We build and service production lines for insulating glass. In most window plants two people still lift a grid of decorative bars by hand and push its ends into the hot spacer bead on the pane. They burn their fingers, and the grids sit crooked. We need a muntin bar station for our vertical line, with a collaborative arm that feeds it from a stock of finished grids.

Our own fitters must be able to repair the arm down to bearings, gears and boards; an arm that only its maker may open is no use to us. Other drives may be changed as whole catalogue units. People walk beside the station, so entering the work area must stop it.

We are a frame and machine shop and buy our castings from a sand foundry. At this volume no moulding or die tool pays back, and our panel saw takes no board wider than 1.3 m.

| Target or limit | Value |
|---|---|
| Volume | 10 a year |
| Build cost | under 150,000 dollars |
| Grid | up to 2.0 m wide, 1.4 m high; three bars one way, two the other |
| Bars | 8 mm thick, 18 to 26 mm wide, at least 250 mm apart |
| Pane | glass 4 to 12 mm, spacer 12 to 24 mm, bar at mid depth |
| Grids in stock at the station | at least 16 |
| Arm payload | 10 kg at the tool flange, at full stretch |
| Pane transport | at least 0.7 m/s |
| Standing space | 9 m along the line, 3.2 m deep, 3.4 m high |
| Mass | under 2,500 kg |
| Neighbouring machines | wall leans 6 degrees; roller tops 520 mm up the wall |
| Tool flange | ISO 9409-1-50-4-M6 |
| Supply | 400 V three-phase, air at 6 bar |
| Emergency stop | two channels |

## Design

**Ten bar ends at once**

A grid with three bars one way and two the other has ten ends, and all must enter the bead while it is soft. The arm could press them in one after another, but a light grid held at one point twists. So the arm only hands over. Ten heads take the ends: three below, three above, two on each side.

I carry the heads on a portal that leans with the wall. The lower beam and the left datum beam are fixed, because every pane starts from that corner. The right-hand upright beam travels 1,950 mm and the upper beam 1,200 mm. Between the air nozzles that mark the bar ends, this gives at most 2,288 by 1,603 mm.

Ball screws would be the stiff choice for the two moving beams, but long ones whip and cost more. I use 32 mm AT10 belts on 20-tooth pulleys, 200 mm a turn. Each beam has a belt at both ends, tied by a shaft so that it cannot rack. For the upper beam I allow 100 kg with its heads, or 980 N. Its motor gives 2.4 N m x 25 x 2 pi / 0.2 m = 1,885 N, about 1,700 N after losses, and a brake holds the beam. It leaves with the gearmotor while people work below, so the cross shaft needs a second one, its size to be worked out.

The upper beam is a 160 x 60 x 5 tube. If three heads push 120 N each at mid-span, it bows 360 x 3,000³ / (48 x 210,000 x 1.32 million) = 0.7 mm. A heavier tube would load the lift. Instead, each head has a sensor that measures its distance to the glass.

**Depth and the hot bead**

An air cylinder with a fixed stop would need resetting for each pane build, so each head has a servo slide with 125 mm of stroke. The finger edge then comes to 7 mm from the wall face. With 4 mm glass and a 12 mm spacer the bar lies 6 to 14 mm from that face, so the fingers still hold 7 of its 8 mm. Opening and closing needs no position control, so the jaws are pneumatic; their gap runs from 50 to 6 mm. A printed nylon nozzle blows the bead aside for the bar end.

Heads may stand 225 mm apart. Their carriages are 148 mm wide. An in-line motor would stand out toward the grid, so the gearmotors are right-angled. All but one head drive a pinion on their beam's rack. The upper right head is drawn by a belt from a motor near the top of the upright beam.

**Wall and rollers**

A felt or roller wall can mark the glass, so the pane leans on air. Each of the three sections has 60 jets of 2 mm. At 100 mbar the air leaves at about 129 m/s; through 188 mm² with a discharge factor of 0.65 that is 57 m³/h, and the blower gives 70. The posts and rails are the ducts.

The panels are MDF. The 1.3 m saw cannot cut the two larger sizes of lower panel, so these are laser-cut and the rest sawn. One toothed belt behind each section turns 19 rollers. At 5 turns a second on 50 mm treads the pane runs at 0.785 m/s.

**The arm**

Buying a robot would save work, but the repair clause rules out closed joints. I build the arm from catalogue gears, bearings, frameless motors and brakes, in three sizes of joint.

From axis 2 to the flange the longest reach is 707 + 646 + 134 = 1,487 mm. The payload makes 10 x 9.81 x 1.487 = 146 N m, and I estimate 204 N m for the arm's own weight, together 350. The elbow's gear carries 140 N m on average, so axis 2 needs the large one: size 40, 451 N m average and 647 peak. Its motor gives 4 x 160 x 0.72 = 461 N m, so the gear sets the rating. The brake holds 4 x 160 = 640 N m. Axis 1 shares this unit, which saves a fourth set of spares.

Axis 3 is tighter. The payload makes 77 N m and the parts beyond the elbow about 61, so 138 of 140 is used. The last three axes are rated at 43 N m, against 13.1 N m of payload on axis 5.

The large gear, 135 mm across, is wider than the 127 mm screw circle of its seat. It therefore goes in from behind, as a cartridge with its motor, against a web in the casting.

A pedestal fixed beside the trolley would leave the arm far out for wide grids. With 500 mm of rail, the plan distance to the middle of a 2 m grid falls from about 1.17 to 0.84 m. The blocks stand on the bed and the rails run out with the slide, so no long bed lies in the walkway.

**Stock**

The trolley has 19 slots at 37 mm pitch. Pockets 10 mm wide hold the 8 mm bars to 1 mm each way. A flared slot takes a castor stem, and a magnet pulls the trolley square, so taught points stay valid.

**What ten a year and 150,000 dollars allow**

Frames are sawn steel tube with laser-cut 12 mm plates, welded and painted. Rail holes in the beams are drilled after welding, so that the rails lie straight. One column, tapped on both sides, serves left and right. The cross beams go in with 3 mm at each end, which shims fill.

The six arm links are sand-cast A356 round one core, with walls from about 5 mm. Milling a link more than 700 mm long from solid would waste most of the block, and a die never pays back. Joint caps are printed nylon. Joint housings and flanges are turned 7075.

**Cables, assembly, service**

Every head has its own cable chain. In the arm, 48 V and bus run through the hollow joints from board to board; the tool lead is strapped outside.

The portal goes up first and gets its beams, drives and heads, then the remaining chains and the covers. The wall sections come in from behind and are tied to it under the floor sleepers. The rail unit follows, with the arm built from its base outward. On axes 2 to 6 a cap with three screws opens the joint's board, encoders and brake. The gear and motor of axis 1 come out through the underside of the base.

**Check against the brief**

- Grid size: met by the heads, 2,288 by 1,603 mm. Whether the arm can carry the largest grid clear of trolley and portal is to be tested.
- Ten ends, 18 to 26 mm bars, 250 mm spacing: met with the three bars upright; ten heads, 6 to 50 mm gap, 225 mm. Three bars across would need a third head on each side; whether they occur must be asked of the buyer.
- Glass and spacer range: met on reach; seating at mid depth is to be tested.
- Stock: met in number, 19 slots, but missed for the largest grids. They reach well past the 819 mm deck: their middle lies 1,000 mm from the end, so they tip. The deck must reach under an upright beyond that middle; how they then stand is to be tested. The longer deck lies beside the moving pedestal, so its castors and the room for a leg there must be checked.
- Payload: to be tested. On these estimates axis 3 just holds it at rest with the load's centre at the flange face. The 2 N m left is used up 20 mm further out, so heavy loads need the forearm raised. The brief puts the load at the flange, and the gear's 229 N m peak leaves 91 for moving it. The parts beyond the elbow must still be weighed: if they make over 63 N m, axis 3 needs a stronger gear, which also loads axis 2.
- Transport: met, 0.785 m/s.
- Space: met, 7.92 m long, 2.76 m deep, 3.01 m high.
- Mass: estimated at 2.0 to 2.2 t; to be weighed.
- Wall lean and roller height: met, 6 degrees and 495 + 25 = 520 mm.
- Supply: the beam and conveyor motors take 400 V. The 48 V and 24 V supplies, and the air that grippers and nozzles draw at 6 bar, are still to be sized.
- Tool flange: met, with four M6 on 50 mm, a 31.5 mm centring bore, a 6 mm dowel and 63 mm outside. The flange is 92 mm across, where the standard has 63 mm. Its face is only 7 mm thick, so a step of 63 mm, 6 mm high, stands in front of it and is not cut into it. The sums for the arm count the step's height.
- Stopping: four scanners, two stop buttons and a trip wire are to act in two channels. The model shows their leads but not the circuit; it and the stopping distances must be worked out, then tested on site.
- Arm repair: to be tried. Boards need only a key and a soldering iron, but gears and rotor bearings come out only after glued encoder rings, and for some the glued centre of the gear, are taken off. A way to part and renew that glue has to be found first.
- Cost: not costed; parts and hours must be priced before release. Welded tube, sand castings, shared joint units and MDF panels serve it.

Weak spots I do not accept: the pedestal's top plate comes within 23 mm of the enclosure, and only a scanner guards that gap. The slide must stop 157 mm sooner, which leaves 180 mm for a person's leg and 343 mm of travel; reach into the stock is then to be tested. Racks and belts run open inside the scanned area. Fixed covers must close their nips; the room for them has to be worked out.

Three more stay open. Axis 2 can drive the arm into its own pedestal, and only a zone set in the controller keeps it off; it needs a fixed stop, at an angle yet to be worked out. The elbow's neck and the forearm's cap rim are thick places fed through thinner walls. Feeders or chills there must be settled with the foundry, and the first castings are X-rayed. Some guide strips may need a hole eased, so their 5.5 mm screw holes must grow to 5.8 mm.

**Falling beam, trapped hands**

The model that follows has none of these changes yet. The second brake, the covers and the earlier stop hold up its release. So do the longer deck, the fixed stop on axis 2, the weighing for axis 3, the stop circuit, the way to part the arm's glue and the pricing.

design.py (build123d, millimetres) builds the pieces and their assembly, and ends with product, the parts list, where each made piece names the folder of its shop programs. Its other words: bodies: what moves as one, the first standing still; joins: how the copies of a body hold; joints: a tree, each at 0 in the pose drawn; stops: copies that meet at the end of a range; couples: gears, screws, belts and cables; cables: drawn only; order: each copy with the way it comes from, and how far; show: about six seconds of the product at work; yearly: how many are made in a year; spec: the ratings, loads, sizes and flows of such a product; drives: what moves each axis; tools: tool points with their payload. Part 1 of 7:

FILE: design.py
"""Muntin bar station of a vertical insulating glass line, with the collaborative arm that feeds it.

The wall, the portal and its beams are drawn in the leaning frame WALL: x along the conveyor, v (y) up the wall, w (z) out of the wall.
A head is drawn with a (x) along its beam, r (y) toward the middle of the pane and w (z). A pair of numbers is a span: from, to.
"""
import math
from collections import defaultdict, namedtuple

from build123d import *


# ---------------------------------------------------------------- wall and conveyor
LEAN = 6
SECTION, SECTIONS = 2640, (-1, 0, 1)
PANEL_W, LOWER_PANEL_V, UPPER_PANEL_V = (-16, 3), (655, 2138), (2142, 2830)
WIDE_PANEL_X, MIDDLE_PANEL_X, NARROW_PANEL_X = (2, 2638), (2, 1390), (1398, 2638)
PANEL_SCREW_X, PANEL_SCREW_STEP, PANEL_SINK = (50, 1345, 1445, 2590), 18, 0.5
WALL_RAIL_V, WALL_RAIL_W = (650, 1150, 1650, 2140, 2790), (-56, -16)
# The pane leans on a film of air. A blower feeds both posts of a section, the posts feed the rails, and a row of jets in each rail blows through the panels:
# 60 jets at 100 mbar take 57 m3/h.
JET_X, JET_D, DUCT_D, SPIGOT, SPIGOT_WALL, BLOWER_Y, BLOWER_OUTLET = range(110, SECTION, 220), 2, 25, (130, 32, 40), 3, (380, 660), 115  # the spigot: its v, diameter and length
POST_X, POST_W, POST_TOP = (660, 1980), (-136, -56), 2820
STRUT_FOOT_Y, STRUT_LEAN = 900, 27
WALL_SLEEPER_Z, WALL_FEET = (30, 55), [(-32, -45), (32, -45), (0, 960)]
WALL_ANCHORS, TIE_BAR_Y, TIE_BAR, TIE_STEP = [(-38, 220), (38, 830)], 740, (40, 12), 35
LEDGE_V = (585, 653)
ROLLER_BEAM_V, ROLLER_BEAM_W = (405, 525), (-36, 0)
ROLLER_V, ROLLER_D, ROLLER_CORE_D, ROLLER_TIP = 495, 50, 34, 90
FIRST_ROLLER, ROLLER_PITCH, ROLLERS = 82, 139, 19
ROLLER_X = [FIRST_ROLLER + k * ROLLER_PITCH for k in range(ROLLERS)]
GUIDE_WHEEL_X, GUIDE_WHEEL_W = [x + 97 for x in ROLLER_X[:-1]], -18
PANE_SENSOR_AT, TREAD_W = (ROLLER_X[0] + 30, ROLLER_BEAM_V[1] + 10), (PANEL_W[1], 86)
SPINDLE_D, SPINDLE_W, SPINDLE_BEARING = 12, (-54, 42), (24, 30)
BELT_COVERS, BELT_COVER_LENGTH = [("Short belt cover", 354), ("Belt cover", 1005), ("Belt cover", 1635), ("Belt cover", 2325)], (548, 626)
CONVEYOR_MOTOR_X, CONVEYOR_BELT_W, SLOTTED_PLATE, BELT_TAKE_UP = 38, -46, 8, 5
RETURN_V, RETURN_IDLER_X, BELT_COVER_STEP = ROLLER_V - 12, ROLLER_X[-1] - 70, 458  # motor and idler keep the belt's return off the rollers' pulleys
SHELF_X, SHELF_V = (2, 79), (410, 528)
BELT_GUIDE_HOLE = 4.8  # ISO 273 coarse for M4, as the row is long

# ---------------------------------------------------------------- portal
FRAME_TUBE, COLUMN_X, COLUMN_W = 120, (-100, 3110), (210, 330)
FRAME_WALL, BEAM_WALL, RAIL_WALL = 6, 5, 4  # each as thick as the screws in it
OPENING_X = (COLUMN_X[0] + FRAME_TUBE / 2, COLUMN_X[1] - FRAME_TUBE / 2)
PORTAL_SLEEPER_Y, PORTAL_SLEEPER_Z, PORTAL_FEET, PORTAL_ANCHORS = (-400, 1000), (30, 70), [(-50, -365), (50, -365), (0, 960)], [(0, -372), (0, 880)]
TOP_MEMBER_V, LIFTING_RING_X = (2500, 2620), (0, 3110)
TOP_VENT_X, TOP_VENT_V, TOP_VENT = (505, 2620), 2570, (15, 6, 22)  # two slots, each as a row of drilled holes: diameter, count, pitch
BOTTOM_MEMBER_V, BOTTOM_MEMBER_W = (65, 185), (210, 270)
PLATE = 12
COVER_W, COVER_SHEET, COVER_BAR_V = 445, 2, (270, 1370, 2470)
COVER_ARM_X, COVER_SEAM_X = (-100, 3145), (-205, 3180)
BOOM_X, BOOM_W, BOOM_TOP, BOOM_TIP, BOOM_D, BOOM_BEND = 1550, 270, 2945, 520, 48, 100
FIELD_BOX, PORT_D, PORT_X = ((COLUMN_X[1] + FRAME_TUBE / 2, 3280), (420, 920), (215, 325)), 25, (2860, 1200, 1600)  # ports for cables
TRIP_WIRE, ELASTIC_CORD, TRIP_SWITCH_X, TRIP_SPRING = (2593, 431), (2520, 408), (3120, 3150), (16, 110)  # v and w of each line
LOW_SCANNER, GUARD_W, GUARD_SHEET, GUSSET_X, GUSSET_HOLES = (1195, 130), 310, 5, (2790, 3050), (2828, 2901, 2974)
SHIM = 3  # at each end of the cross beams, peeled to fit the welded portal

# ---------------------------------------------------------------- beams and their drives
BEAM_W, UPPER_BEAM_V, LOWER_BEAM_V, RAIL_SEAT = (180, 240), (1495, 1655), (298, 418), 20
UPPER_BEAM_MID, LIFT_BLOCK_STEP, LIFT_RAIL_W, LIFT_RANGE = sum(UPPER_BEAM_V) / 2, 50, 285, (-450, 750)
SIDE_BEAM_W, DATUM_X, UPRIGHT_X, UPRIGHT_V = (365, 425), (77, 137), (1505, 1625), (215, 2480)
UPRIGHT_MID, UPRIGHT_BLOCK_STEP, TOP_RAIL_V, UPRIGHT_RANGE = sum(UPRIGHT_X) / 2, 160, 2520, (-950, 1000)
UPRIGHT_COVER_X, UPRIGHT_COVER_V, UPRIGHT_PAD_V, UPRIGHT_PAD = (1500, 1855), (162, 2272), (300, 1200, 2150), 25
BELT_ARM_V, JAW_RISE = (225, 2428), 36
SHAFT_D, SHAFT_W, PULLEY_REACH = 20, 135, 40
SHAFT_X, SHAFT_COUPLING_V, UPRIGHT_MOTOR_X, UPRIGHT_MOTOR_V = 2965, (835, 2350), 3050, 679
MOTOR_TAKE_UP, NUT_PLATE, ECCENTRIC = (-10, 2), 84, 5  # the motor's slots let its belt over the pulleys' flanges
LOWER_STUB_V, UPPER_STUB_TOP, COUPLING, LINE_SHAFT_D = 175, 2545, 35, 42
CROSS_SHAFT_V, CROSS_SHAFT_X, LIFT_IDLER_V, TOP_IDLER_X = 2570, (-190, 3135), 900, 85
TOP_MOTOR_V, SIDE_IDLER_V, SIDE_BELT_W = 2400, 600, 355
# Cable chains: the loop's tip and the moving end lie so far from the fixed end. Each head has a chain of its own, and the chains of a row lie side by side.
Chain = namedtuple("Chain", "name width link loop moving_end")
CHAIN_DEPTH, CHAIN_LOOP, CHAIN_LANE, CHAIN_END, CHAIN_SCREW_X = 16, 76, 27, (44, 6), (13.5, 40.5)
HEAD_CHAIN_X, SIDE_CHAIN_V, HEAD_CHAIN_REACH, SIDE_CHAIN_REACH, CHAIN_LEDGE_X = 1280, 1230, 125, 75, (560, 2985)  # fixed ends; moving ends from their heads
BEAM_CHAIN, LIFT_CHAIN = Chain("Beam chain", 75, 36, 696, -60), Chain("Lift chain", 75, 36, 510, 135)
CHAIN_LUG, CHAIN_LUG_REACH, TONGUE_SHEET, LEFT_CHAIN_W, TRAY_X, BOTTOM_TRAY_X = 5, 87, 3, 130, (2240, 2930), (1660, 2900)

# ---------------------------------------------------------------- heads
BEAM_HEAD_X, BEAM_HEAD_LIMITS = (508, 832, 1156), (330, 2800)
SIDE_HEAD_V, SIDE_HEAD_LIMITS, HEAD_PITCH = (795, 1120), (700, 2150), 225
BEAM_FACE, SIDE_FACE = -65, -93  # r of the face that carries the rail
LOWER_HEAD_V, UPPER_HEAD_V = LOWER_BEAM_V[1] + RAIL_SEAT - BEAM_FACE, UPPER_BEAM_V[0] + BEAM_FACE
LEFT_HEAD_X, RIGHT_HEAD_X = DATUM_X[0] - SIDE_FACE, UPRIGHT_X[1] + SIDE_FACE
HEAD_RAIL_W, SIDE_RAIL_W, SIDE_RACK_W = 195, 408, 368
RACK_WIDTH, RACK_HEIGHT, PINION_D, PINION_A = 15, 13.5, 27, 50  # module 1.5, 18 teeth
CARRIAGE_A, CARRIAGE_R, CARRIAGE_W = 74, (-35, -23), (100, 322)
HEAD_PORT_A, HEAD_PORT_W = 48, 300
SIDE_CARRIAGE_R = (-135, -123)
HOOD_W, HOOD_SHEET = 330, 1.5
SLIDE_W, TABLE_R, TABLE_W, INSERTION, SLIDE_MOTOR = CARRIAGE_W, (5, 19), (251, 314), 125, (40, 115)
GRIPPER_W, JAW_W, JAW_TOP, JAW_STROKE = (255, 305), (273, 287), 74, 22
FINGER_A, FINGER_WIDTH, FINGER_TIP = 45, 40, 155
FORK_SHEET, NOZZLE_R, NOZZLE_TIP_W, NOZZLE_INLET = 6, 37, 155, (76, 226)
HEAD_CHAINS = [Chain(f"Head chain {k + 1}", 26, 27, 790 + 50 * k, x + HEAD_CHAIN_REACH - HEAD_CHAIN_X) for k, x in enumerate(BEAM_HEAD_X)]  # each as long as its head's travel needs
SIDE_CHAINS = [Chain(name, 26, 27, loop, v + SIDE_CHAIN_REACH - SIDE_CHAIN_V) for name, loop, v in zip(("Side chain", "Long side chain"), (275, 550), SIDE_HEAD_V)]

# ---------------------------------------------------------------- arm on its rail
CELL_AT, RAIL_RANGE, RAIL_Y, RAIL_BLOCK_X = (318, -740), (-20, 480), 90, (-310, -200)
BED_X, BED_Y, BED_Z, BED_FEET = (-748, -152), (-158, 208), (100, 115), [(x, y) for x in (-700, -210) for y in (-135, 135)]
ANCHORS = [(x, y) for x in (-660, -420) for y in (-135, 135)]
SLIDE_X, SLIDE_HALF, SLIDE_Z, RAIL_PINION_X = (-860, 135), 130, (155, 180), -240
OUTRIGGER_X, OUTRIGGER_HALF, OUTRIGGER_SHEET, CASTOR_AT, WHEEL_D = (-10, 105), 176, 10, (45, 132), 100
PEDESTAL, ARM_BASE_Z = 200, 728
ENCLOSURE_Z, ENCLOSURE_KNEE, ENCLOSURE_RIDGE_Y = (45, 760), 305, 90
TAIL_X, SLIDE_WAY = SLIDE_X[0] + RAIL_RANGE[0] - 30, ((-140, 150), 205)  # the end of the cover over the slide's tail; the opening in the enclosure's sides
DOCK_X, DOCK_Z, DOCK_REACH, DOCK_PLAY, MAGNET, KEEPER, MAGNET_X = (-400, -165), (165, 262), (86, 26), 0.6, (50, 27), 8, -708
SHOULDER_OUT, SHOULDER_UP, LOWER_ARM, ELBOW_UP, FOREARM, WRIST_UP, FLANGE_OUT = 150, 400, 707, 110, 637, 80, 107
BASE_TURN, ARM_POSE = -90, (-115, -8, 56, 77, 104, -49)
ARM_LIMITS = ((-270, 270), (-180, 180), (-225, 85), (-180, 180), (-180, 180), (-270, 270))
ARM_SPEEDS = (120, 120, 125, 200, 200, 200)
CAST_WALL, SEAM, SEAL, CAP_HEIGHT, TOOLING_CIRCLE = 5, 0.5, 8, 14, 22
O_RING, O_RING_INSET, O_RING_GROOVE = 1.5, 8.4, (2.4, 1.1)  # cord, place inside the barrel's edge, width and depth
BOARD_THICKNESS, SUPPLY_HOLE, LEAD_SLOT, HEAT_PASTE = 1.6, 3, (8, 7), 0.1  # the slot for a motor's leads: width and depth
# Boards. phases, supply: the pads of the motor's leads, and those of 48 V and 0 V on the motor's side and on the cap's; bus: its socket, one on each side; then the sockets on the motor's side.
Board = namedtuple("Board", "name d bore circle hole phases supply bus brake encoder gauges")
DRIVE_BOARD = Board("Drive board", 96, 22, 64, 3, [(-35, 25), (-41, 10), (-42, -5)], [(-11, -41), (-4, -41), (4, -41), (11, -41)], (24, -31), (40, 0), (0, -24), (24, 32))
WRIST_BOARD = Board("Wrist board", 70, 17, 52, 2.1, [(-27, 15.5), (-28.5, 6.5), (-30, -2.5)], [(-12, -28), (-6, -30), (0, -30), (6, -30)], (13, -23), (27, 0), (0, -21.5), (17.5, 23))
TOOL_FLANGE_CIRCLE, TOOL_PILOT, TOOL_DOWEL, TOOL_STEP = 50, 31.5, 6, (63, 6)  # ISO 9409-1-50-4-M6; the step: diameter and height
TOOL_ADAPTER, TOOL_PIVOT, TOOL_TIP, TOOL_SWING = 22, (135, 14), 250, 28
# Stations of the cast limbs: along, across, heading from the first axis, half width in the parting plane, half width square to it.
SHOULDER_NECK = [(232, 0, 0, 78, 78), (282, 8, 18, 76, 76), (333, 38, 38, 72, 73), (371, 85, 52, 67, 70), (400, 150, 60, 62, 64)]
LOWER_ARM_BEAM = [(0, 160, 0, 54, 66), (110, 162, 0, 56, 66), (235, 162, 0, 58, 64), (460, 160, 0, 55, 61), (610, 165, 0, 53, 59), (707, 167, 0, 50, 55)]
ELBOW_NECK = [(86, 110, 180, 54, 54), (60, 100, 202, 53, 53), (33, 65, 222, 52, 53), (0, 0, 235, 52, 54)]
FOREARM_BEAM = [(172, 10, 90, 54, 44), (178, 68, 72, 50, 42), (208, 110, 42, 42, 39), (262, 125, 8, 37, 37), (365, 125, 0, 36, 36), (490, 123, 0, 35, 36), (575, 120, 0, 34, 38), (637, 116, 0, 32, 41)]
WRIST_NECK = [(0, 0, 0, 45, 44), (40, 0, 0, 40, 39), (80, 0, 0, 41, 42)]
SHOULDER_BLEND, FOREARM_BLENDS = 16, (15, 8)
LOWER_ARM_STRAPS, FOREARM_STRAPS, BASE_STRAP = (2, 3), (4, 5), (140, 14)  # height and slant

# Joint units. size: of the strain wave gear; the pairs are diameter and length, but for shaft and tube the outside and inside diameters; m, screws: thread and count of the screws in gear and seat, in the flange and in the sleeve.
# pilots: of the circular spline and of the flexspline; housing: the motor housing's diameter in the casting; brake: its diameter, and the end plate's.
# torques: the motor's continuous one, the brake's, and the gear's limits for the average and for repeated peaks; the board holds the current to those.
Unit = namedtuple("Unit", "name size ratio hub bearing race cup spline stator rotor brake ball shaft tube tie_circle seat_circle flange_circle m screws pilots housing board torques")
LARGE = Unit("large", 40, 160, (138, 20), (140, 18), 110, (102, 53), (135, 17), (100, 28), 66, 120, 6805, (25, 21), (20, 18), 110, 127, 56, (5, 8, 6), (12, 12, 12), (110, 36), 135.8, DRIVE_BOARD, (4, 4, 451, 647))
MEDIUM = Unit("medium", 25, 160, (110, 16), (112, 15), 85, (63, 37), (85, 12), (68, 22), 42, 85, 6805, (25, 21), (20, 18), 75, 101, 44, (4, 5, 5), (12, 12, 10), (67, 28), 92, DRIVE_BOARD, (1.4, 2, 140, 229))
SMALL = Unit("small", 17, 100, (80, 14), (80, 12), 60, (43, 32), (60, 10), (48, 16), 30, 60, 6804, (20, 16), (15, 13), 54, 72, 29, (3, 4, 5), (12, 10, 8), (48, 20), 66, WRIST_BOARD, (0.6, 1, 51, 70))
# The large gear is wider than the circle of the seat's screws, so it goes into its barrel from behind and is screwed to the back of a web.
LARGE_SPLINE_CIRCLE, LARGE_COUNTERBORE, SENSOR_FLANGE, WEB_BORE = 120, 9, 9, 112
# The rib in which a large motor housing lies: its span from the seam, and the run of its flanks. The base's stands higher and is thinner than the wall, so that it casts sound.
SHOULDER_LAND, BASE_LAND = (-102, -90, 5), (-99, -93, 1)
GEAR_EFFICIENCY, SPLINE_SCREWS, PILOT_PLAY, CLOCKING = 0.72, 16, 0.02, 6
# Each axis: its unit, the diameter and length of its barrel, how far its seam lies from the link's origin, and the length of its sleeve's screws.
Barrel = namedtuple("Barrel", "unit d length seam screw")
AXIS_1, AXIS_2, AXIS_3 = Barrel(LARGE, 156, 205, 205, 18), Barrel(LARGE, 156, 178, 90, 18), Barrel(MEDIUM, 126, 166, 100, 16)
AXIS_4, AXIS_5, AXIS_6 = Barrel(SMALL, 108, 135, 105, 22), Barrel(SMALL, 100, 134, 72, 22), Barrel(SMALL, 92, 134, 80, 16)

# ---------------------------------------------------------------- trolley, console, foot switch
TROLLEY_X, PROFILE, CASTOR_SWIVEL, CASTOR_STEM, ROD_END = -790, 40, 0, 32, 10
SLOT_DEPTH, CORE_THREAD = 12, 26  # of the profile
CAP_PEG, CAP_DIAMOND = (6.82, 8), (1, 4)  # an end cap's pegs: diameter and length; the relieved one's lands and waist
GRIP, GRIP_X, BOW_HANDLE = (34, 170), (150, 490), (130, 32)  # on the handrail: diameter and length; on the deck's edge: length and reach
DECK_Z, DECK_SHEET, HARP_TOP, HANDRAIL_D, HANDRAIL_Z, SHORT_POST_TOP = 280, 3, 2320, 22, 1122, 1140
HARP_X, SHORT_POST_X, DECK_BEAM_X, TROLLEY_CASTOR_X = 60, 799, (95, 785), (36, 767)
FIN, SLOT, COMB_SLOTS, HARP_ROD_Z, DIVIDER_WIDTHS = 12, 25, 19, (330, 2270), (56, 52)
DIVIDER_WALL = 1.5  # hollow, so that the trolley stands at 10 degrees
GRID_WAY, GRID_STOP_X = 10, 72  # a rebate in each white divider and a pocket in each comb spacer hold a grid to 1 mm each way
TROLLEY = 2 * PROFILE + (COMB_SLOTS + 3) * FIN + COMB_SLOTS * SLOT
COMB_X, COMB_Y, COMB_HEIGHT, COMB_RODS = (110, 335), PROFILE + FIN, 145, [(180, 355), (300, 355)]
COMB_POCKET_X, COMB_FLOOR = (200, 280), DECK_Z + DECK_SHEET + 10
BAR, GRID_SLOTS = 8, (("Narrow grid", 1), ("Dark grid", 4), ("White grid", 13))
# Grids: width of the bars, x of the uprights, z of the rows, top, far end.
DARK_GRID, WHITE_GRID, NARROW_GRID = (18, (255, 600), (590, 915, 1240), 1520, 835), (18, (250, 700), (570, 900, 1260), 1340, 920), (26, (240,), (1010,), 1340, 382)
CONSOLE_AT, CONSOLE_TURN, SCREEN_TURN, SCREEN_REACH, SCREEN_LUG_Z = (3205, -803), -42, 17, 130, (1165, 1480)
FOOT_HALF, FOOT_Y, FOOT_Z, CONSOLE_POST = 235, (-310, 210), (28, 97), 60
SCREEN_HALF, SCREEN_Z, SCREEN_Y, KEYS_Z, SHELF_Z, SHELF_DEPTH = 305, (1310, 1660), (-60, -5), (1193, 1298), (1090, 1165), 290
SHELF_ARM_X, SHELF_ARM = 64, (8, 40)
USB_SOCKET = (-48, 1360), 12  # on the screen's right edge: y and z, height
HANDLE_X, HANDLE_Z, HANDLE_POST, KEYBOARD_X, MOUSE_X = 352, (1395, 1580), (14, 38), -45, 235
BUTTONS = [("Red button", -265), ("Green button", -212), ("Blue button", -162), ("Key switch", -112), ("Amber button", -62), ("Stop button", 0),
           ("Key switch", 58), ("Key switch", 148), ("Green button", 203), ("Green button", 255)]
FOOT_SWITCH_AT, FOOT_SWITCH_TURN = (4430, -280), -10

# ---------------------------------------------------------------- catalogue sizes
PITCH = {3: 0.5, 4: 0.7, 5: 0.8, 6: 1, 8: 1.25, 10: 1.5, 12: 1.75, 16: 2, 22: 1, 25: 1.5}
CLEARANCE = {3: 3.4, 4: 4.5, 5: 5.5, 6: 6.6, 8: 9, 10: 11, 12: 13.5, 16: 17.5}
CAP_HEAD = {3: 5.5, 4: 7, 5: 8.5, 6: 10, 8: 13, 10: 16, 16: 24}
BUTTON_HEAD = {3: 5.7, 4: 7.6, 5: 9.5, 6: 10.5, 8: 14}
NUT = {5: (8, 4.7), 6: (10, 5.2), 8: (13, 6.8), 12: (18, 10.8), 16: (24, 14.8)}
PRESS, DRIVE_FIT, SHAFT_FLAT = 0.02, 0.04, 0.5
KEY = {8: (2, 0.8), 12: (4, 1.5)}  # DIN 6885: width, and height above the shaft
RAIL_HOLES = 60
Guide = namedtuple("Guide", "size rail block length height lift along across m seat")
GUIDE_20 = Guide(20, (20, 17.5), 44, 77.5, 30, 4.6, 36, 32, 5, 9)
GUIDE_25 = Guide(25, (23, 22), 48, 84, 40, 5.5, 35, 35, 6, 13)
BUFFER_D, BUFFER_HEIGHT, END_BUFFER, BUFFER_LUG, SLIDE_STOP = 25, 28, (35, 40), (16, 40, 72), (30, 56, 37)
Motor = namedtuple("Motor", "size length pilot holes m shaft reach")
HEAD_MOTOR, MEDIUM_MOTOR, LARGE_MOTOR = Motor(42, 77, 32, 17, 3, 8, 41), Motor(60, 170, 40, 25, 5, 12, 30), Motor(80, 220, 50, 33, 6, 20, 70)
TOP_MOTOR = MEDIUM_MOTOR._replace(pilot=20, reach=100)
HEAD_MOTOR_TAIL, HEAD_MOTOR_PLUG = 136, (-45, -20)  # of the right-angle gearmotor; its plug along the tail and from the flange
Belt = namedtuple("Belt", "d width thickness pitch turn clamp gap flank")  # turn: travel for one turn of the pulley; clamp: teeth in a clamp; gap, flank: a tooth gap's floor and the lean of its walls
WIDE_BELT, NARROW_BELT = Belt(62, 32, 2, 10, 200, 12, 5, 30), Belt(31, 12, 1, 5, 100, 8, 3, 0)  # AT10 and T5, 20 teeth
CLAMP_WIDTH, CLAMP_SEAT = 68, 43


# ================================================================ features that the pieces share
WAYS = {sign + axis: Vector(*(int(sign + "1") * (axis == a) for a in "XYZ")) for sign in "+-" for axis in "XYZ"}
HANGING, STANDING = (Align.CENTER, Align.CENTER, Align.MAX), (Align.CENTER, Align.CENTER, Align.MIN)
CUT = Mode.SUBTRACT
Screws = namedtuple("Screws", "kind m length grip spots")  # spots: where the heads bear; grip: from there to the thread


def frame(origin, z, x=None, y=None):
    """A place given by its origin, its z and its x or y."""
    x_dir = WAYS[x] if x else WAYS[y].cross(WAYS[z]) if y else WAYS["+Y" if "X" in z else "+X"]
    return Plane(origin, x_dir, WAYS[z]).location


def spots(side, level, points):
    """Places on the face at `level` that looks toward `side`; the points give the other two coordinates."""
    k = "XYZ".index(side[1])
    return [frame((*p[:k], level, *p[k:]), side) for p in points]


def around(middle, size):
    return middle - size / 2, middle + size / 2


def half(size):
    return -size, size


def grid(us, vs):
    return [(u, v) for u in us for v in vs]


def spread(first, last, count):
    return [first + (last - first) * k / (count - 1) for k in range(count)]


def circle(d, count, start=0):
    return [(d / 2 * math.cos(a), d / 2 * math.sin(a)) for a in (math.radians(start + 360 * k / count) for k in range(count))]


def moved(screws, *places):
    return screws._replace(spots=[place * spot for place in places for spot in screws.spots])


def block(x, y, z, mode=Mode.ADD):
    with Locations((x[0], y[0], z[0])):
        Box(x[1] - x[0], y[1] - y[0], z[1] - z[0], align=Align.MIN, mode=mode)


def rod(d, z, at=Location(), mode=Mode.ADD):
    with Locations(at * Pos(0, 0, z[0])):
        Cylinder(d / 2, z[1] - z[0], align=STANDING, mode=mode)


def ring(d, bore_d, z):
    rod(d, z)
    rod(bore_d, z, mode=CUT)


def outline(points, plane=Plane.XY):
    """A closed sketch; a third number rounds that corner."""
    with BuildSketch(plane) as sketch:
        Polygon(*[p[:2] for p in points], align=None)
        for u, v, radius in (p for p in points if len(p) > 2):
            fillet(sketch.vertices().sort_by_distance((u, v, 0))[0], radius)
    return sketch.sketch


def corners(u, v, radius=None):
    return [(*p, radius) if radius else p for p in ((u[0], v[0]), (u[1], v[0]), (u[1], v[1]), (u[0], v[1]))]


def prism(axis, span, points, mode=Mode.ADD):
    """An outline in the other two coordinates, extruded along `axis`."""
    plane = {"X": Plane.YZ.offset(span[0]), "Y": Plane.XZ.offset(-span[0]), "Z": Plane.XY.offset(span[0])}[axis]
    extrude(outline(points, plane), span[1] - span[0], dir=WAYS["+" + axis], mode=mode)


def turned(points, at=Location(), mode=Mode.ADD):
    """A profile of radius and height, revolved about the z of `at`."""
    revolve(at * outline(points, Plane.XZ), Axis.Z.located(at), mode=mode)


def tube(axis, span, u, v, wall):
    """A rectangular tube."""
    prism(axis, span, corners(u, v, 1.5 * wall))
    prism(axis, span, corners((u[0] + wall, u[1] - wall), (v[0] + wall, v[1] - wall), wall / 2), CUT)


def folded(path, thickness):
    """The section of a sheet bent along the middle line `path`; the inside radius is one thickness, or a corner's third number."""
    line = [Vector(*p[:2]) for p in path]
    ways = [(b - a).normalized() for a, b in zip(line, line[1:])]
    sides = []
    for side in (1, -1):
        points = []
        for k, point in enumerate(line):
            before, after = ways[max(k - 1, 0)], ways[min(k, len(ways) - 1)]
            left = Vector(-before.Y - after.Y, before.X + after.X) / (1 + before.dot(after))
            corner = tuple(point + left * side * thickness / 2)[:2]
            inside = path[k][2] if len(path[k]) > 2 else thickness
            points.append((*corner, inside + thickness * (before.cross(after).Z * side < 0)) if 0 < k < len(ways) else corner)
        sides.append(points)
    return sides[0] + sides[1][::-1]


def bore(places, d, start, end):
    """Holes from `start` to `end` below each place."""
    with Locations(*[place * Pos(0, 0, -start) for place in places]):
        Cylinder(d / 2, end - start, align=HANGING, mode=CUT)


def clear(screws, above=0):
    """Clearance holes, with their countersinks, or counterbores that reach `above` the heads' seats."""
    m = screws.m
    bore(screws.spots, CLEARANCE[m], -above, screws.grip)
    if screws.kind == "Countersunk screw":
        with Locations(*[spot * Pos(0, 0, above) for spot in screws.spots]):
            Cone(m / 2, 1.12 * m + above, 0.62 * m + above, align=HANGING, mode=CUT)
    elif above:
        bore(screws.spots, CAP_HEAD[m] + 1.5, -above, 0)


def tap(screws, through=None):
    """Tapped holes: through a wall of that thickness, or blind, with room for the tap's lead."""
    m, pitch = screws.m, PITCH[screws.m]
    if through:
        bore(screws.spots, m, screws.grip, screws.grip + through)
    else:
        bore(screws.spots, m, screws.grip, screws.length + 2 * pitch)
        bore(screws.spots, m - pitch, screws.grip, screws.length + 4 * pitch)


def take_up_slots(screws, turn):
    """Slots in which a motor's plate slides to tension its belt."""
    with BuildSketch(*[Plane(spot) for spot in screws.spots]) as slots:
        SlotCenterToCenter(BELT_TAKE_UP, CLEARANCE[screws.m], rotation=turn)
    extrude(slots.sketch, -SLOTTED_PLATE, mode=CUT)


def tapped(screws):
    """The threads that these screws find in a bought part."""
    ends = lambda spot: [tuple((spot * Pos(0, 0, -depth)).position) for depth in (screws.grip, screws.length + 2 * PITCH[screws.m])]
    return [{"male": False, "d": screws.m, "pitch": PITCH[screws.m], "from": ends(spot)[0], "to": ends(spot)[1]} for spot in screws.spots]


def stud(m, start, end, y=0):
    return [{"male": True, "d": m, "pitch": PITCH[m], "from": (0, y, start), "to": (0, y, end)}]


def socket(m, start, end):
    return [{"male": False, "d": m, "pitch": PITCH[m], "from": start, "to": end}]


def set_thread(screw):
    return socket(screw.m, *[tuple((screw.spots[0] * Pos(0, 0, z)).position) for z in (-screw.grip, -screw.length)])


def cap_screws(m, length, grip, places):
    return Screws("Cap screw", m, length, grip, places)


def button_screws(m, length, grip, places):
    return Screws("Button screw", m, length, grip, places)


def sunk_screws(m, length, grip, places):
    return Screws("Countersunk screw", m, length, grip, places)


def set_screws(m, length, sunk, places):
    return Screws("Set screw", m, length, -sunk, places)


# ================================================================ frames, tracks and screw patterns
WALL = Rot(90 - LEAN, 0, 0)
FLOOR = WALL.inverse()

# A profile rail: where its blocks stand, and the places that their middles reach.
Track = namedtuple("Track", "name guide blocks first last")
UPRIGHT_BLOCKS, LIFT_BLOCKS = around(UPRIGHT_MID, 2 * UPRIGHT_BLOCK_STEP), around(UPPER_BEAM_MID, 2 * LIFT_BLOCK_STEP)
UPRIGHT_TRACK = Track("Upright rail", GUIDE_25, UPRIGHT_BLOCKS, UPRIGHT_BLOCKS[0] + UPRIGHT_RANGE[0], UPRIGHT_BLOCKS[1] + UPRIGHT_RANGE[1])
LIFT_TRACK = Track("Lift rail", GUIDE_25, LIFT_BLOCKS, LIFT_BLOCKS[0] + LIFT_RANGE[0], LIFT_BLOCKS[1] + LIFT_RANGE[1])
HEAD_TRACK = Track("Head rail", GUIDE_20, BEAM_HEAD_X, *BEAM_HEAD_LIMITS)
SIDE_TRACK = Track("Side rail", GUIDE_20, SIDE_HEAD_V, *SIDE_HEAD_LIMITS)
ARM_TRACK = Track("Arm rail", GUIDE_25, RAIL_BLOCK_X, RAIL_BLOCK_X[0] - RAIL_RANGE[1], RAIL_BLOCK_X[1] - RAIL_RANGE[0])
TOP_RAIL = frame((0, TOP_RAIL_V, COLUMN_W[1]), "+Z")
BOTTOM_RAIL = frame((0, BOTTOM_MEMBER_V[1], sum(BOTTOM_MEMBER_W) / 2), "+Y")
COLUMN_RAILS = [frame((side * FRAME_TUBE / 2, 0, LIFT_RAIL_W), way) for side, way in ((1, "+X"), (-1, "-X"))]
LIFT_RAILS = [Pos(x, 0, 0) * rail for x, rail in zip(COLUMN_X, COLUMN_RAILS)]
UPPER_RAIL, LOWER_RAIL = frame((0, UPPER_BEAM_V[0], HEAD_RAIL_W), "-Y"), frame((0, LOWER_BEAM_V[1] + RAIL_SEAT, HEAD_RAIL_W), "+Y")
DATUM_RAIL, UPRIGHT_RAIL = frame((DATUM_X[0], 0, SIDE_RAIL_W), "-X"), frame((UPRIGHT_X[1], 0, SIDE_RAIL_W), "+X")
ARM_RAILS = spots("-Z", SLIDE_Z[0], grid([0], half(RAIL_Y)))

HEAD_RACK_W = BEAM_W[1] - 3 - RACK_HEIGHT / 2
HEAD_PINION_W, SIDE_PINION_W = HEAD_RACK_W + (RACK_HEIGHT + PINION_D) / 2, SIDE_RACK_W - PINION_D / 2
RAIL_PINION_Y = SLIDE_HALF + PINION_D / 2
HEAD_RACK = (BEAM_HEAD_LIMITS[0] - 70, BEAM_HEAD_LIMITS[1] + 70)
SIDE_RACK = (SIDE_HEAD_LIMITS[0] - 20, SIDE_HEAD_LIMITS[1] + 20)
ARM_RACK = (RAIL_PINION_X - RAIL_RANGE[1] - 15, RAIL_PINION_X - RAIL_RANGE[0] + 15)
UPPER_RACK, LOWER_RACK = (Pos(0, 0, HEAD_RACK_W - HEAD_RAIL_W) * rail for rail in (UPPER_RAIL, LOWER_RAIL))
DATUM_RACK, UPRIGHT_RACK = (Pos(0, 0, SIDE_RACK_W + RACK_HEIGHT / 2 - SIDE_RAIL_W) * rail for rail in (DATUM_RAIL, UPRIGHT_RAIL))
SLIDE_RACK = Pos(0, SLIDE_HALF - RACK_HEIGHT / 2, SLIDE_Z[1])


def rail_span(track):
    """A heavy axis has rail to spare under its buffers."""
    reach = track.guide.length / 2 + (28 if track.guide is GUIDE_25 else -2)
    return track.first - reach, track.last + reach


def rail_screws(track, under=0):
    """The screws stand on the rail's own row of holes; the capped holes between them are left out."""
    guide, (start, end) = track.guide, rail_span(track)
    gaps = int((end - start - 20) // RAIL_HOLES)
    holes = spread(*around((start + end) / 2, gaps * RAIL_HOLES), gaps + 1)
    free = [x for x in holes if all(abs(x - b) > guide.length / 2 + 8 for b in track.blocks)]
    used = sorted({min(free, key=lambda x: abs(x - aim)) for aim in spread(holes[0], holes[-1], round((end - start) / (2 * RAIL_HOLES)) + 1)})
    return cap_screws(guide.m, {5: 16, 6: 20}[guide.m] + under - under // 20, guide.seat + under, spots("+Z", guide.seat, grid(used, [0])))


def stop_posts(track):
    reach = (track.guide.length + BUFFER_D) / 2
    return cap_screws(6, 8, 0, spots("+Z", 0, [(track.first - reach, 0), (track.last + reach, 0)]))


def buffer_lugs(track):
    """The faces, each looking along the rail, that the end buffers stand on."""
    reach = track.guide.length / 2 + END_BUFFER[1]
    return [Pos(track.first - reach, 0, 0), Pos(track.last + reach, 0, 0) * Rot(0, 0, 180)]


LUG_STUD = cap_screws(8, 12, 0, spots("+X", 0, [(0, 48)]))


def block_screws(guide, grip):
    return cap_screws(guide.m, grip + guide.m + {PLATE: 2, 15: 1}.get(grip, 0), grip, spots("+Z", guide.height + grip, grid(around(0, guide.along), around(0, guide.across))))


def block_threads(guide):
    return block_screws(guide, 0)._replace(length=guide.m + 2)


def on_blocks(track, rail, grip):
    return moved(block_screws(track.guide, grip), *[rail * Pos(x, 0, 0) for x in track.blocks])


def rack_screws(span, under=0):
    places = spread(span[0] + 30, span[1] - 30, round((span[1] - span[0]) / 400) + 2)
    return cap_screws(4, 40 if under else 16, 10 + under, spots("+Z", 10, grid(places, [0])))


def wheel_screw(motor, d, z):
    """The set screw of a pinion or pulley of diameter `d`, which bears on the flat of the motor's shaft; a key carries the torque."""
    top = motor.shaft / 2 - SHAFT_FLAT + 6
    return set_screws(4, 6, d / 2 - top, spots("+X", top, [(0, z)]))


def pinion_screw(motor):
    return wheel_screw(motor, PINION_D, motor.reach - 8)


MOTOR_PULLEY_SCREW = wheel_screw(MEDIUM_MOTOR, NARROW_BELT.d, 0)


def motor_screws(motor):
    """A gearmotor's flange lies on z = 0, with its body below and its shaft above."""
    holes = grid(half(motor.holes), half(motor.holes))
    return cap_screws(motor.m, 14 if motor is TOP_MOTOR else {3: 16, 5: 16, 6: 20}[motor.m], 8, spots("-Z", -8, holes[::3] if motor is HEAD_MOTOR else holes))


def panel_screws(x, rows):
    columns = [c for c in PANEL_SCREW_X if x[0] < c < x[1]]
    return sunk_screws(4, 25, PANEL_W[1] - PANEL_W[0] - PANEL_SINK, spots("+Z", PANEL_W[1] - PANEL_SINK, grid(columns[:2] + columns[3:], rows)))


# wall section
JET_ROWS = [v + PANEL_SCREW_STEP for v in WALL_RAIL_V]
LOWER_ROWS, UPPER_ROWS = JET_ROWS[:3] + [WALL_RAIL_V[3] - PANEL_SCREW_STEP], JET_ROWS[3:]
LEDGE_SCREWS = panel_screws(WIDE_PANEL_X, [WALL_RAIL_V[0] - PANEL_SCREW_STEP])
PAD_SCREWS = sunk_screws(8, 50, 36, spots("+Z", ROLLER_BEAM_W[1], [(0, 420), (0, 450)]))
SKIRT_SCREWS = button_screws(5, 10, 1.5, spots("+Z", 5.5, [(0, 155), (0, 309)]))
POSTS = [Pos(x, 0, 0) for x in POST_X]
STRIP_SCREWS = button_screws(5, 10, 1.5, spots("+Z", 1.5, grid([x + ROLLER_PITCH / 2 for x in ROLLER_X[2::5]], [472])))
GUIDE_WHEEL_STUDS = cap_screws(8, 12, 0, spots("+Y", ROLLER_BEAM_V[1], grid(GUIDE_WHEEL_X, [GUIDE_WHEEL_W])))
BELT_GUIDE_SCREWS = cap_screws(4, 25, 16, spots("-Z", ROLLER_BEAM_W[0] - 16, grid([x + 35 for x in ROLLER_X[1::4]], [ROLLER_V + 24.5])))
BELT_COVER_SCREWS = button_screws(5, 10, 1.5, spots("-Z", ROLLER_BEAM_W[0] - 1.5, grid(half(220), [445])))
CONVEYOR_MOTOR, RETURN_IDLER = Pos(CONVEYOR_MOTOR_X, RETURN_V, CONVEYOR_BELT_W - 22), Pos(RETURN_IDLER_X, RETURN_V, ROLLER_BEAM_W[0])
RETURN_STUD = cap_screws(8, 14, 0, [RETURN_IDLER * Rot(180, 0, 0)])
COVER_END_SCREWS = cap_screws(4, 25, 17, spots("-Z", ROLLER_BEAM_W[0] - 17, grid([WIDE_PANEL_X[1] - 8], (472, 512))))
BLOWER_SCREWS = cap_screws(8, 25, 8, spots("+Z", WALL_SLEEPER_Z[1] + 8, grid(half(40), (405, 580))))
SPIGOT_AT = frame((0, SPIGOT[0], POST_W[0]), "-Z")
# Two bars under the sleepers tie the portal to the three sections: where each begins, and where the portal's sleeper lies.
TIES = [(POST_X[1] - SECTION, COLUMN_X[0]), (POST_X[1], COLUMN_X[1])]
TIE_LENGTH = POST_X[1] - POST_X[0]
WALL_TIE_SCREWS, PORTAL_TIE_SCREWS = (cap_screws(10, z[1] - z[0] + 10, z[1] - z[0], spots("+Z", z[1], grid(half(TIE_STEP), [TIE_BAR_Y]))) for z in (WALL_SLEEPER_Z, PORTAL_SLEEPER_Z))
PANE_SENSOR = Pos(*PANE_SENSOR_AT, 0)
PANE_SENSOR_SCREWS = cap_screws(4, 25, 20, spots("+Y", 10, grid(half(10), [-11])))
MOTOR_SHELF_SCREWS = cap_screws(8, 45, 32, spots("-Z", CONVEYOR_BELT_W - 22, [(CONVEYOR_MOTOR_X - 15, 425), (CONVEYOR_MOTOR_X + 15, 440)]))
EARTH_SCREW = cap_screws(6, 12, 1, spots("+Z", 1, [(0, 0)]))
WALL_EARTH, PORTAL_EARTH, BED_EARTH = Pos(0, 500, WALL_SLEEPER_Z[1]), Pos(0, 600, PORTAL_SLEEPER_Z[1]), Pos(-440, 180, BED_Z[1])

# portal
BRACKET_REACH, JAW_W_FACE = COLUMN_W[0] - SHAFT_W, BEAM_W[0] - PLATE
UPRIGHT_BELT_V = [v + JAW_RISE for v in BELT_ARM_V]
SHAFT_BRACKETS = [frame((SHAFT_X, v, SHAFT_W), "+Y", y="+Z") for v in (BOTTOM_MEMBER_V[1] - PLATE, UPRIGHT_BELT_V[1] + PULLEY_REACH)]
HANGER_BRACKET = frame((SHAFT_X, UPRIGHT_BELT_V[1] - 26, SHAFT_W), "-Y", y="+Z")
CROSS_BRACKETS = [frame((x, CROSS_SHAFT_V, SHAFT_W), way, y="+Z") for x, way in ((COLUMN_X[0] + PULLEY_REACH, "+X"), (sum(COLUMN_X) / 2, "+X"), (COLUMN_X[1] - PULLEY_REACH, "-X"))]
UPRIGHT_IDLERS = [frame((COLUMN_X[0], UPRIGHT_BELT_V[0] - PULLEY_REACH, SHAFT_W), "-Y", y="+Z"), frame((TOP_IDLER_X, UPRIGHT_BELT_V[1] + PULLEY_REACH, SHAFT_W), "+Y", y="+Z")]
LIFT_IDLERS = [Pos(0, LIFT_IDLER_V - CROSS_SHAFT_V, 0) * bracket for bracket in CROSS_BRACKETS[::2]]
LIFT_MOTOR = frame((COLUMN_X[0] - PULLEY_REACH, CROSS_SHAFT_V, SHAFT_W), "+X", y="+Z")
UPRIGHT_MOTOR = frame((UPRIGHT_MOTOR_X, UPRIGHT_MOTOR_V, SHAFT_W), "+Y", y="-X")
UPRIGHT_MOTOR_SCREWS = moved(motor_screws(LARGE_MOTOR)._replace(length=30, grip=8 + PLATE), UPRIGHT_MOTOR)
DRAW_LUG_X = (3099, 3111)
DRAW_SCREW = cap_screws(6, 30, DRAW_LUG_X[1] - UPRIGHT_MOTOR_X - NUT_PLATE / 2, spots("+X", DRAW_LUG_X[1], [(UPRIGHT_MOTOR_V + 1.5 * PLATE, SHAFT_W)]))
SHELF_BEARING = frame((SHAFT_X, UPRIGHT_MOTOR_V + PLATE, SHAFT_W), "-Y", x="+Z")
BEARING_SCREWS = cap_screws(8, 25, 10, spots("+Z", PLATE + 10, grid(half(35.5), [0])))
CLAMP_HALF = WIDE_BELT.clamp * WIDE_BELT.pitch / 2 + 2
CLAMP_SCREWS = cap_screws(6, 20, 10, spots("+Z", 10, grid(spread(-40, 40, 3), half(28))))
UPRIGHT_CLAMPS = [frame((UPRIGHT_MID, v, JAW_W_FACE), "-Z") for v in UPRIGHT_BELT_V]
LIFT_CLAMPS = [frame((x, UPPER_BEAM_MID, JAW_W_FACE), "-Z", x="+Y") for x in COLUMN_X]
LOWER_END_SCREWS = cap_screws(6, 22, PLATE + SHIM, spots("+X", PLATE, grid(half(35), (265, 300))))
LOWER_ENDS = [Pos(x, sum(LOWER_BEAM_V) / 2, 0) * Rot(0, 0, turn) * Pos(SHIM, 0, 0) for x, turn in zip(OPENING_X, (0, 180))]
UPPER_ENDS = [Pos(x, UPPER_BEAM_MID, 0) * Rot(0, 0, turn) * Pos(GUIDE_25.height + SHIM, 0, 0) for x, turn in zip(OPENING_X, (0, 180))]
UPPER_END_SCREWS = moved(on_blocks(LIFT_TRACK, LIFT_RAILS[0], PLATE + SHIM), UPPER_ENDS[0].inverse())
TRIM_SCREWS = button_screws(5, 12, 6, spots("+Z", BEAM_W[1] + 6, grid(spread(190, 2875, 23), [1630])))
END_PORT, LIFT_ARM_REACH = frame((0, 0, sum(BEAM_W) / 2), "-X"), 140


def chain_bolts(grip):
    """Screws through a bracket into a chain's fixed end."""
    return button_screws(5, {2: 8, 5: 10, 6: 12}[grip], grip, spots("-Z", -grip, grid(CHAIN_SCREW_X, [0])))


def chain_end(chain, place):
    """The bracket of a chain's moving end, on the back of its last links."""
    return place * Pos(chain.moving_end, 0, CHAIN_LOOP)

def chain_end_screws(grip):
    return button_screws(4, 8, grip, spots("+Z", CHAIN_END[1] + grip, grid([CHAIN_END[0] / 2], half(7))))


CHAIN_SCREWS = button_screws(5, 10, 3, spots("+Z", 3, grid(CHAIN_SCREW_X, [0])))
WIDE_END_SCREWS = sunk_screws(4, 12, CHAIN_END[1] - 0.2, spots("-Z", 0.2, grid([CHAIN_END[0] / 2], half(20))))
UPPER_CHAIN, LOWER_CHAIN = Pos(HEAD_CHAIN_X, 1562, BEAM_W[1]), Pos(HEAD_CHAIN_X, 361, BEAM_W[1])
UPPER_LANES, LOWER_LANES = ([chain * Pos(0, sign * CHAIN_LANE * k, 0) for k in (-1, 0, 1)] for chain, sign in ((UPPER_CHAIN, -1), (LOWER_CHAIN, 1)))
LEDGE_ROW = button_screws(5, 8, 2, spots("+Z", 2, grid(spread(CHAIN_LEDGE_X[0] - HEAD_CHAIN_X + 20, CHAIN_LEDGE_X[1] - HEAD_CHAIN_X - 20, 16), [-53])))
CHAIN_SPAN = CHAIN_LOOP + CHAIN_END[1] + TONGUE_SHEET
LEFT_CHAIN = frame((LEFT_HEAD_X + CARRIAGE_R[0] - CHAIN_SPAN, SIDE_CHAIN_V, LEFT_CHAIN_W), "+X", x="+Y")
RIGHT_CHAIN = frame((RIGHT_HEAD_X - SIDE_CARRIAGE_R[0] + CHAIN_SPAN, SIDE_CHAIN_V, SIDE_RAIL_W), "-X", x="+Y")
LEFT_LANES, RIGHT_LANES = ([chain * Pos(0, y, 0) for y in around(0, CHAIN_LANE)] for chain in (LEFT_CHAIN, RIGHT_CHAIN))
CHAIN_POST_V = (340, 410)
CHAIN_POST_SCREWS = cap_screws(8, 25, 5, spots("-X", LEFT_CHAIN.position.X - 5, grid(around(sum(CHAIN_POST_V) / 2, 40), [LEFT_CHAIN_W + 10])))
UPRIGHT_CHAIN = frame((1700, BELT_ARM_V[0] - CHAIN_LUG_REACH, 359), "-Z")
LIFT_CHAIN_AT = frame((UPPER_ENDS[1].position.X + LIFT_ARM_REACH + CHAIN_LUG_REACH, 1760, 255), "-Z", x="-Y")
UPRIGHT_CHAIN_END, LIFT_CHAIN_END = chain_end(BEAM_CHAIN, UPRIGHT_CHAIN), chain_end(LIFT_CHAIN, LIFT_CHAIN_AT) * Pos(CHAIN_END[0], 0, 0) * Rot(0, 0, 180)
UPPER_PORT, LOWER_PORT = (frame((PORT_X[1], chain.position.Y, BEAM_W[1]), "+Z") for chain in (UPPER_CHAIN, LOWER_CHAIN))
LOWER_PORTS = [frame((PORT_X[0], sum(LOWER_BEAM_V) / 2, BEAM_W[0]), "-Z"), LOWER_PORT]
BOTTOM_PORTS = [frame((PORT_X[0], sum(BOTTOM_MEMBER_V) / 2, BOTTOM_MEMBER_W[0]), "-Z"), frame((PORT_X[2], BOTTOM_MEMBER_V[0], sum(BOTTOM_MEMBER_W) / 2), "-Y")]
FOOT_PORT, UPRIGHT_PORT = frame((PORT_X[2], BELT_ARM_V[0] + PLATE, 300), "+Y"), frame((PORT_X[2] - 5, 290, SIDE_BEAM_W[0]), "-Z")
BOOM_PORT = frame((BOOM_X, TOP_MEMBER_V[1], BOOM_W), "+Y")
TRIP_SWITCH_SCREWS = button_screws(5, 12, 6, spots("+Z", COLUMN_W[1] + 6, grid([TRIP_SWITCH_X[1] + 12], (2530, 2590))))
CORD_POST, CORD_POSTS = 16, [Pos(DATUM_X[0], TRIP_WIRE[0], 0), Pos(3090, ELASTIC_CORD[0], 0)]  # the first holds the trip wire's spring
CORD_ANCHORS = [cap_screws(6, 12, 0, spots(way, x, [ELASTIC_CORD])) for way, x in (("+X", DATUM_X[1]), ("-X", CORD_POSTS[1].position.X))]
SPRING_STUD = cap_screws(6, 12, 0, spots("+X", DATUM_X[0] + CORD_POST, [TRIP_WIRE]))
TRAY_SCREWS = button_screws(5, 8, 1.5, spots("+Z", BEAM_W[1] + 1.5, grid(spread(TRAY_X[0] + 30, TRAY_X[1] - 30, 3), [LOWER_BEAM_V[1] - 11])))
BOTTOM_TRAY_SCREWS = button_screws(5, 8, 2, spots("+Z", BOTTOM_MEMBER_W[1] + 2, grid(spread(BOTTOM_TRAY_X[0] + 30, BOTTOM_TRAY_X[1] - 30, 6), [84])))
GUARD = Pos(*LOW_SCANNER, GUARD_W)
FOOT_GUARD = frame((COLUMN_X[0], PORTAL_SLEEPER_Y[0] - 8, 80), "-Y")
GUARD_SCREWS = cap_screws(6, 12, GUARD_SHEET, spots("+Z", GUARD_SHEET, grid(half(85), half(42))))
SCANNER_SCREWS = sunk_screws(5, 16, 4, spots("-Z", -4, grid(half(35), [30])))
FLOOR_SCANNER_SCREWS = sunk_screws(4, 12, GUARD_SHEET, spots("-Z", 0, grid(half(35), [40])))
BOOM_SCREWS = cap_screws(6, 20, PLATE, spots("+Y", TOP_MEMBER_V[1] + PLATE, grid(around(BOOM_X, 160), around(BOOM_W, 70))))
CANOPY_V = BOOM_TOP - BOOM_D / 2 - PLATE
CANOPY_SCREWS = cap_screws(6, 12, 4, spots("-Y", CANOPY_V - 4, grid(around(BOOM_X, 180), [BOOM_TIP - 45])))
TOP_SCANNER = Pos(BOOM_X, 2775, BOOM_TIP - 96)
COVER_BAR_W = (COVER_W - COVER_SHEET - 8, COVER_W - COVER_SHEET)
CORNER_COVERS = [Pos(x, COVER_BAR_V[1], 0) * Rot(0, 0, turn) for x, turn in zip(COVER_SEAM_X, (180, 0))]
CORNER_SCREWS = button_screws(5, 8, COVER_SHEET, spots("+Z", COVER_W, [(45, v - COVER_BAR_V[1]) for v in COVER_BAR_V]))
COVER_SCREW_X, COVER_SCREW_STEP = ((-165, 65), (3150,)), 17
COVER_SCREWS = [button_screws(5, 8, COVER_SHEET, spots("+Z", COVER_W, grid(xs, [v + COVER_SCREW_STEP for v in COVER_BAR_V]))) for xs in COVER_SCREW_X]
PLINTH_SCREWS = [button_screws(5, 8, COVER_SHEET, spots("+Z", COVER_W, grid(xs, [COVER_BAR_V[0] - COVER_SCREW_STEP]))) for xs in COVER_SCREW_X]
FIELD_BOX_SCREWS = cap_screws(6, 12, 3, spots("+X", COLUMN_X[1] + FRAME_TUBE / 2 + 3, grid(around(sum(LOWER_BEAM_V) / 2, 70), (265, 300))))

# upright beam
TOP_PLATE_W = (SIDE_BEAM_W[1], SIDE_BEAM_W[1] + PLATE)
TOP_SPACER = SIDE_BEAM_W[1] - COLUMN_W[1] - GUIDE_25.height
TOP_SPACER_SCREWS = block_screws(GUIDE_25, 34)
TOP_BOLT = cap_screws(16, 35, PLATE, spots("+Z", GUIDE_25.height + TOP_SPACER + PLATE, [(0, 0)]))
TOP_SIDE_SCREWS = cap_screws(6, 22, PLATE, spots("+Z", GUIDE_25.height + TOP_SPACER + PLATE, grid(half(32), [0])))
TOP_BLOCKS = [TOP_RAIL * Pos(x, 0, 0) for x in UPRIGHT_BLOCKS]
WIRE_EYES = cap_screws(6, 12, 0, spots("+Y", 2580, grid(around(UPRIGHT_MID, 496), [TRIP_WIRE[1]])))
CORD_EYES = cap_screws(6, 12, 0, spots("-Z", TOP_PLATE_W[0], grid(around(UPRIGHT_MID, 440), [2566])))
TOP_MOTOR_AT = frame((UPRIGHT_MID, TOP_MOTOR_V, TOP_PLATE_W[1] + SLOTTED_PLATE), "-Z", y="-Y")
TENSION_PLATE_SCREWS = cap_screws(8, 16, SLOTTED_PLATE, spots("+Z", TOP_PLATE_W[1] + SLOTTED_PLATE, grid(around(UPRIGHT_MID, 104), (2425, 2470))))
JACK_SCREW = cap_screws(8, 45, 15, spots("-Y", 2300, [(UPRIGHT_MID, TOP_PLATE_W[1] + 5)]))
JACK_BLOCK_SCREWS = cap_screws(5, 25, 19, spots("+Z", SIDE_BEAM_W[1] + 19, grid(around(UPRIGHT_MID, 42), [2327])))
SIDE_IDLER = frame((UPRIGHT_MID, SIDE_IDLER_V, SIDE_BEAM_W[0]), "+Z")
UPRIGHT_PAD_SCREWS = button_screws(5, 12, COVER_SHEET, spots("+Z", SIDE_BEAM_W[1] + UPRIGHT_PAD + COVER_SHEET, grid(around(UPRIGHT_MID, 60), [0])))
UPRIGHT_PADS = [Pos(0, v, 0) for v in UPRIGHT_PAD_V]

# head
HEAD_BLOCK, SIDE_BLOCK = frame((0, BEAM_FACE, HEAD_RAIL_W), "+Y"), frame((0, SIDE_FACE, SIDE_RAIL_W), "-Y")
CARRIAGE_SCREWS = moved(block_screws(GUIDE_20, 5), HEAD_BLOCK)
SIDE_CARRIAGE_SCREWS = moved(block_screws(GUIDE_20, 11), SIDE_BLOCK)
HEAD_SPACER_SCREWS = cap_screws(5, 25, PLATE, spots("-Y", SIDE_CARRIAGE_R[0], grid(around(0, GUIDE_20.along), around(HEAD_RAIL_W, GUIDE_20.across))))
HEAD_MOTOR_AT, SIDE_MOTOR_AT = frame((PINION_A, CARRIAGE_R[1], HEAD_PINION_W), "-Y"), frame((0, SIDE_CARRIAGE_R[0], SIDE_PINION_W), "+Y", y="+X")
TONGUES = {"left": frame((0, CARRIAGE_R[0], LEFT_CHAIN_W), "-Y", x="-X"), "right": frame((0, SIDE_CARRIAGE_R[0], SIDE_RAIL_W), "-Y")}
TONGUE_SCREWS = button_screws(4, 10, TONGUE_SHEET, spots("+Z", TONGUE_SHEET, grid(half(32), [0])))
HEAD_PORTS = spots("+Y", CARRIAGE_R[1], grid(half(HEAD_PORT_A), [HEAD_PORT_W]))
SLIDE_SCREWS = cap_screws(5, 25, 15, spots("+Y", CARRIAGE_R[1] + 15, [(-17, 160), (17, 235)]))
GRIPPER_SCREWS = cap_screws(4, 40, 32, spots("+Y", TABLE_R[1] + 32, [(0, GRIPPER_W[0] + 5), (0, GRIPPER_W[1] - 5)]))
JAW_GROOVE = around(sum(JAW_W) / 2, JAW_W[1] - JAW_W[0] + 0.1)
FINGER_SCREW = cap_screws(5, 50, 43, spots("+Y", JAW_TOP + 43, [(0, sum(JAW_W) / 2)]))
NOZZLE_SCREWS = cap_screws(4, 25, FORK_SHEET + 12, spots("-Z", GRIPPER_W[0] - FORK_SHEET - 12, grid(half(14), [38])))
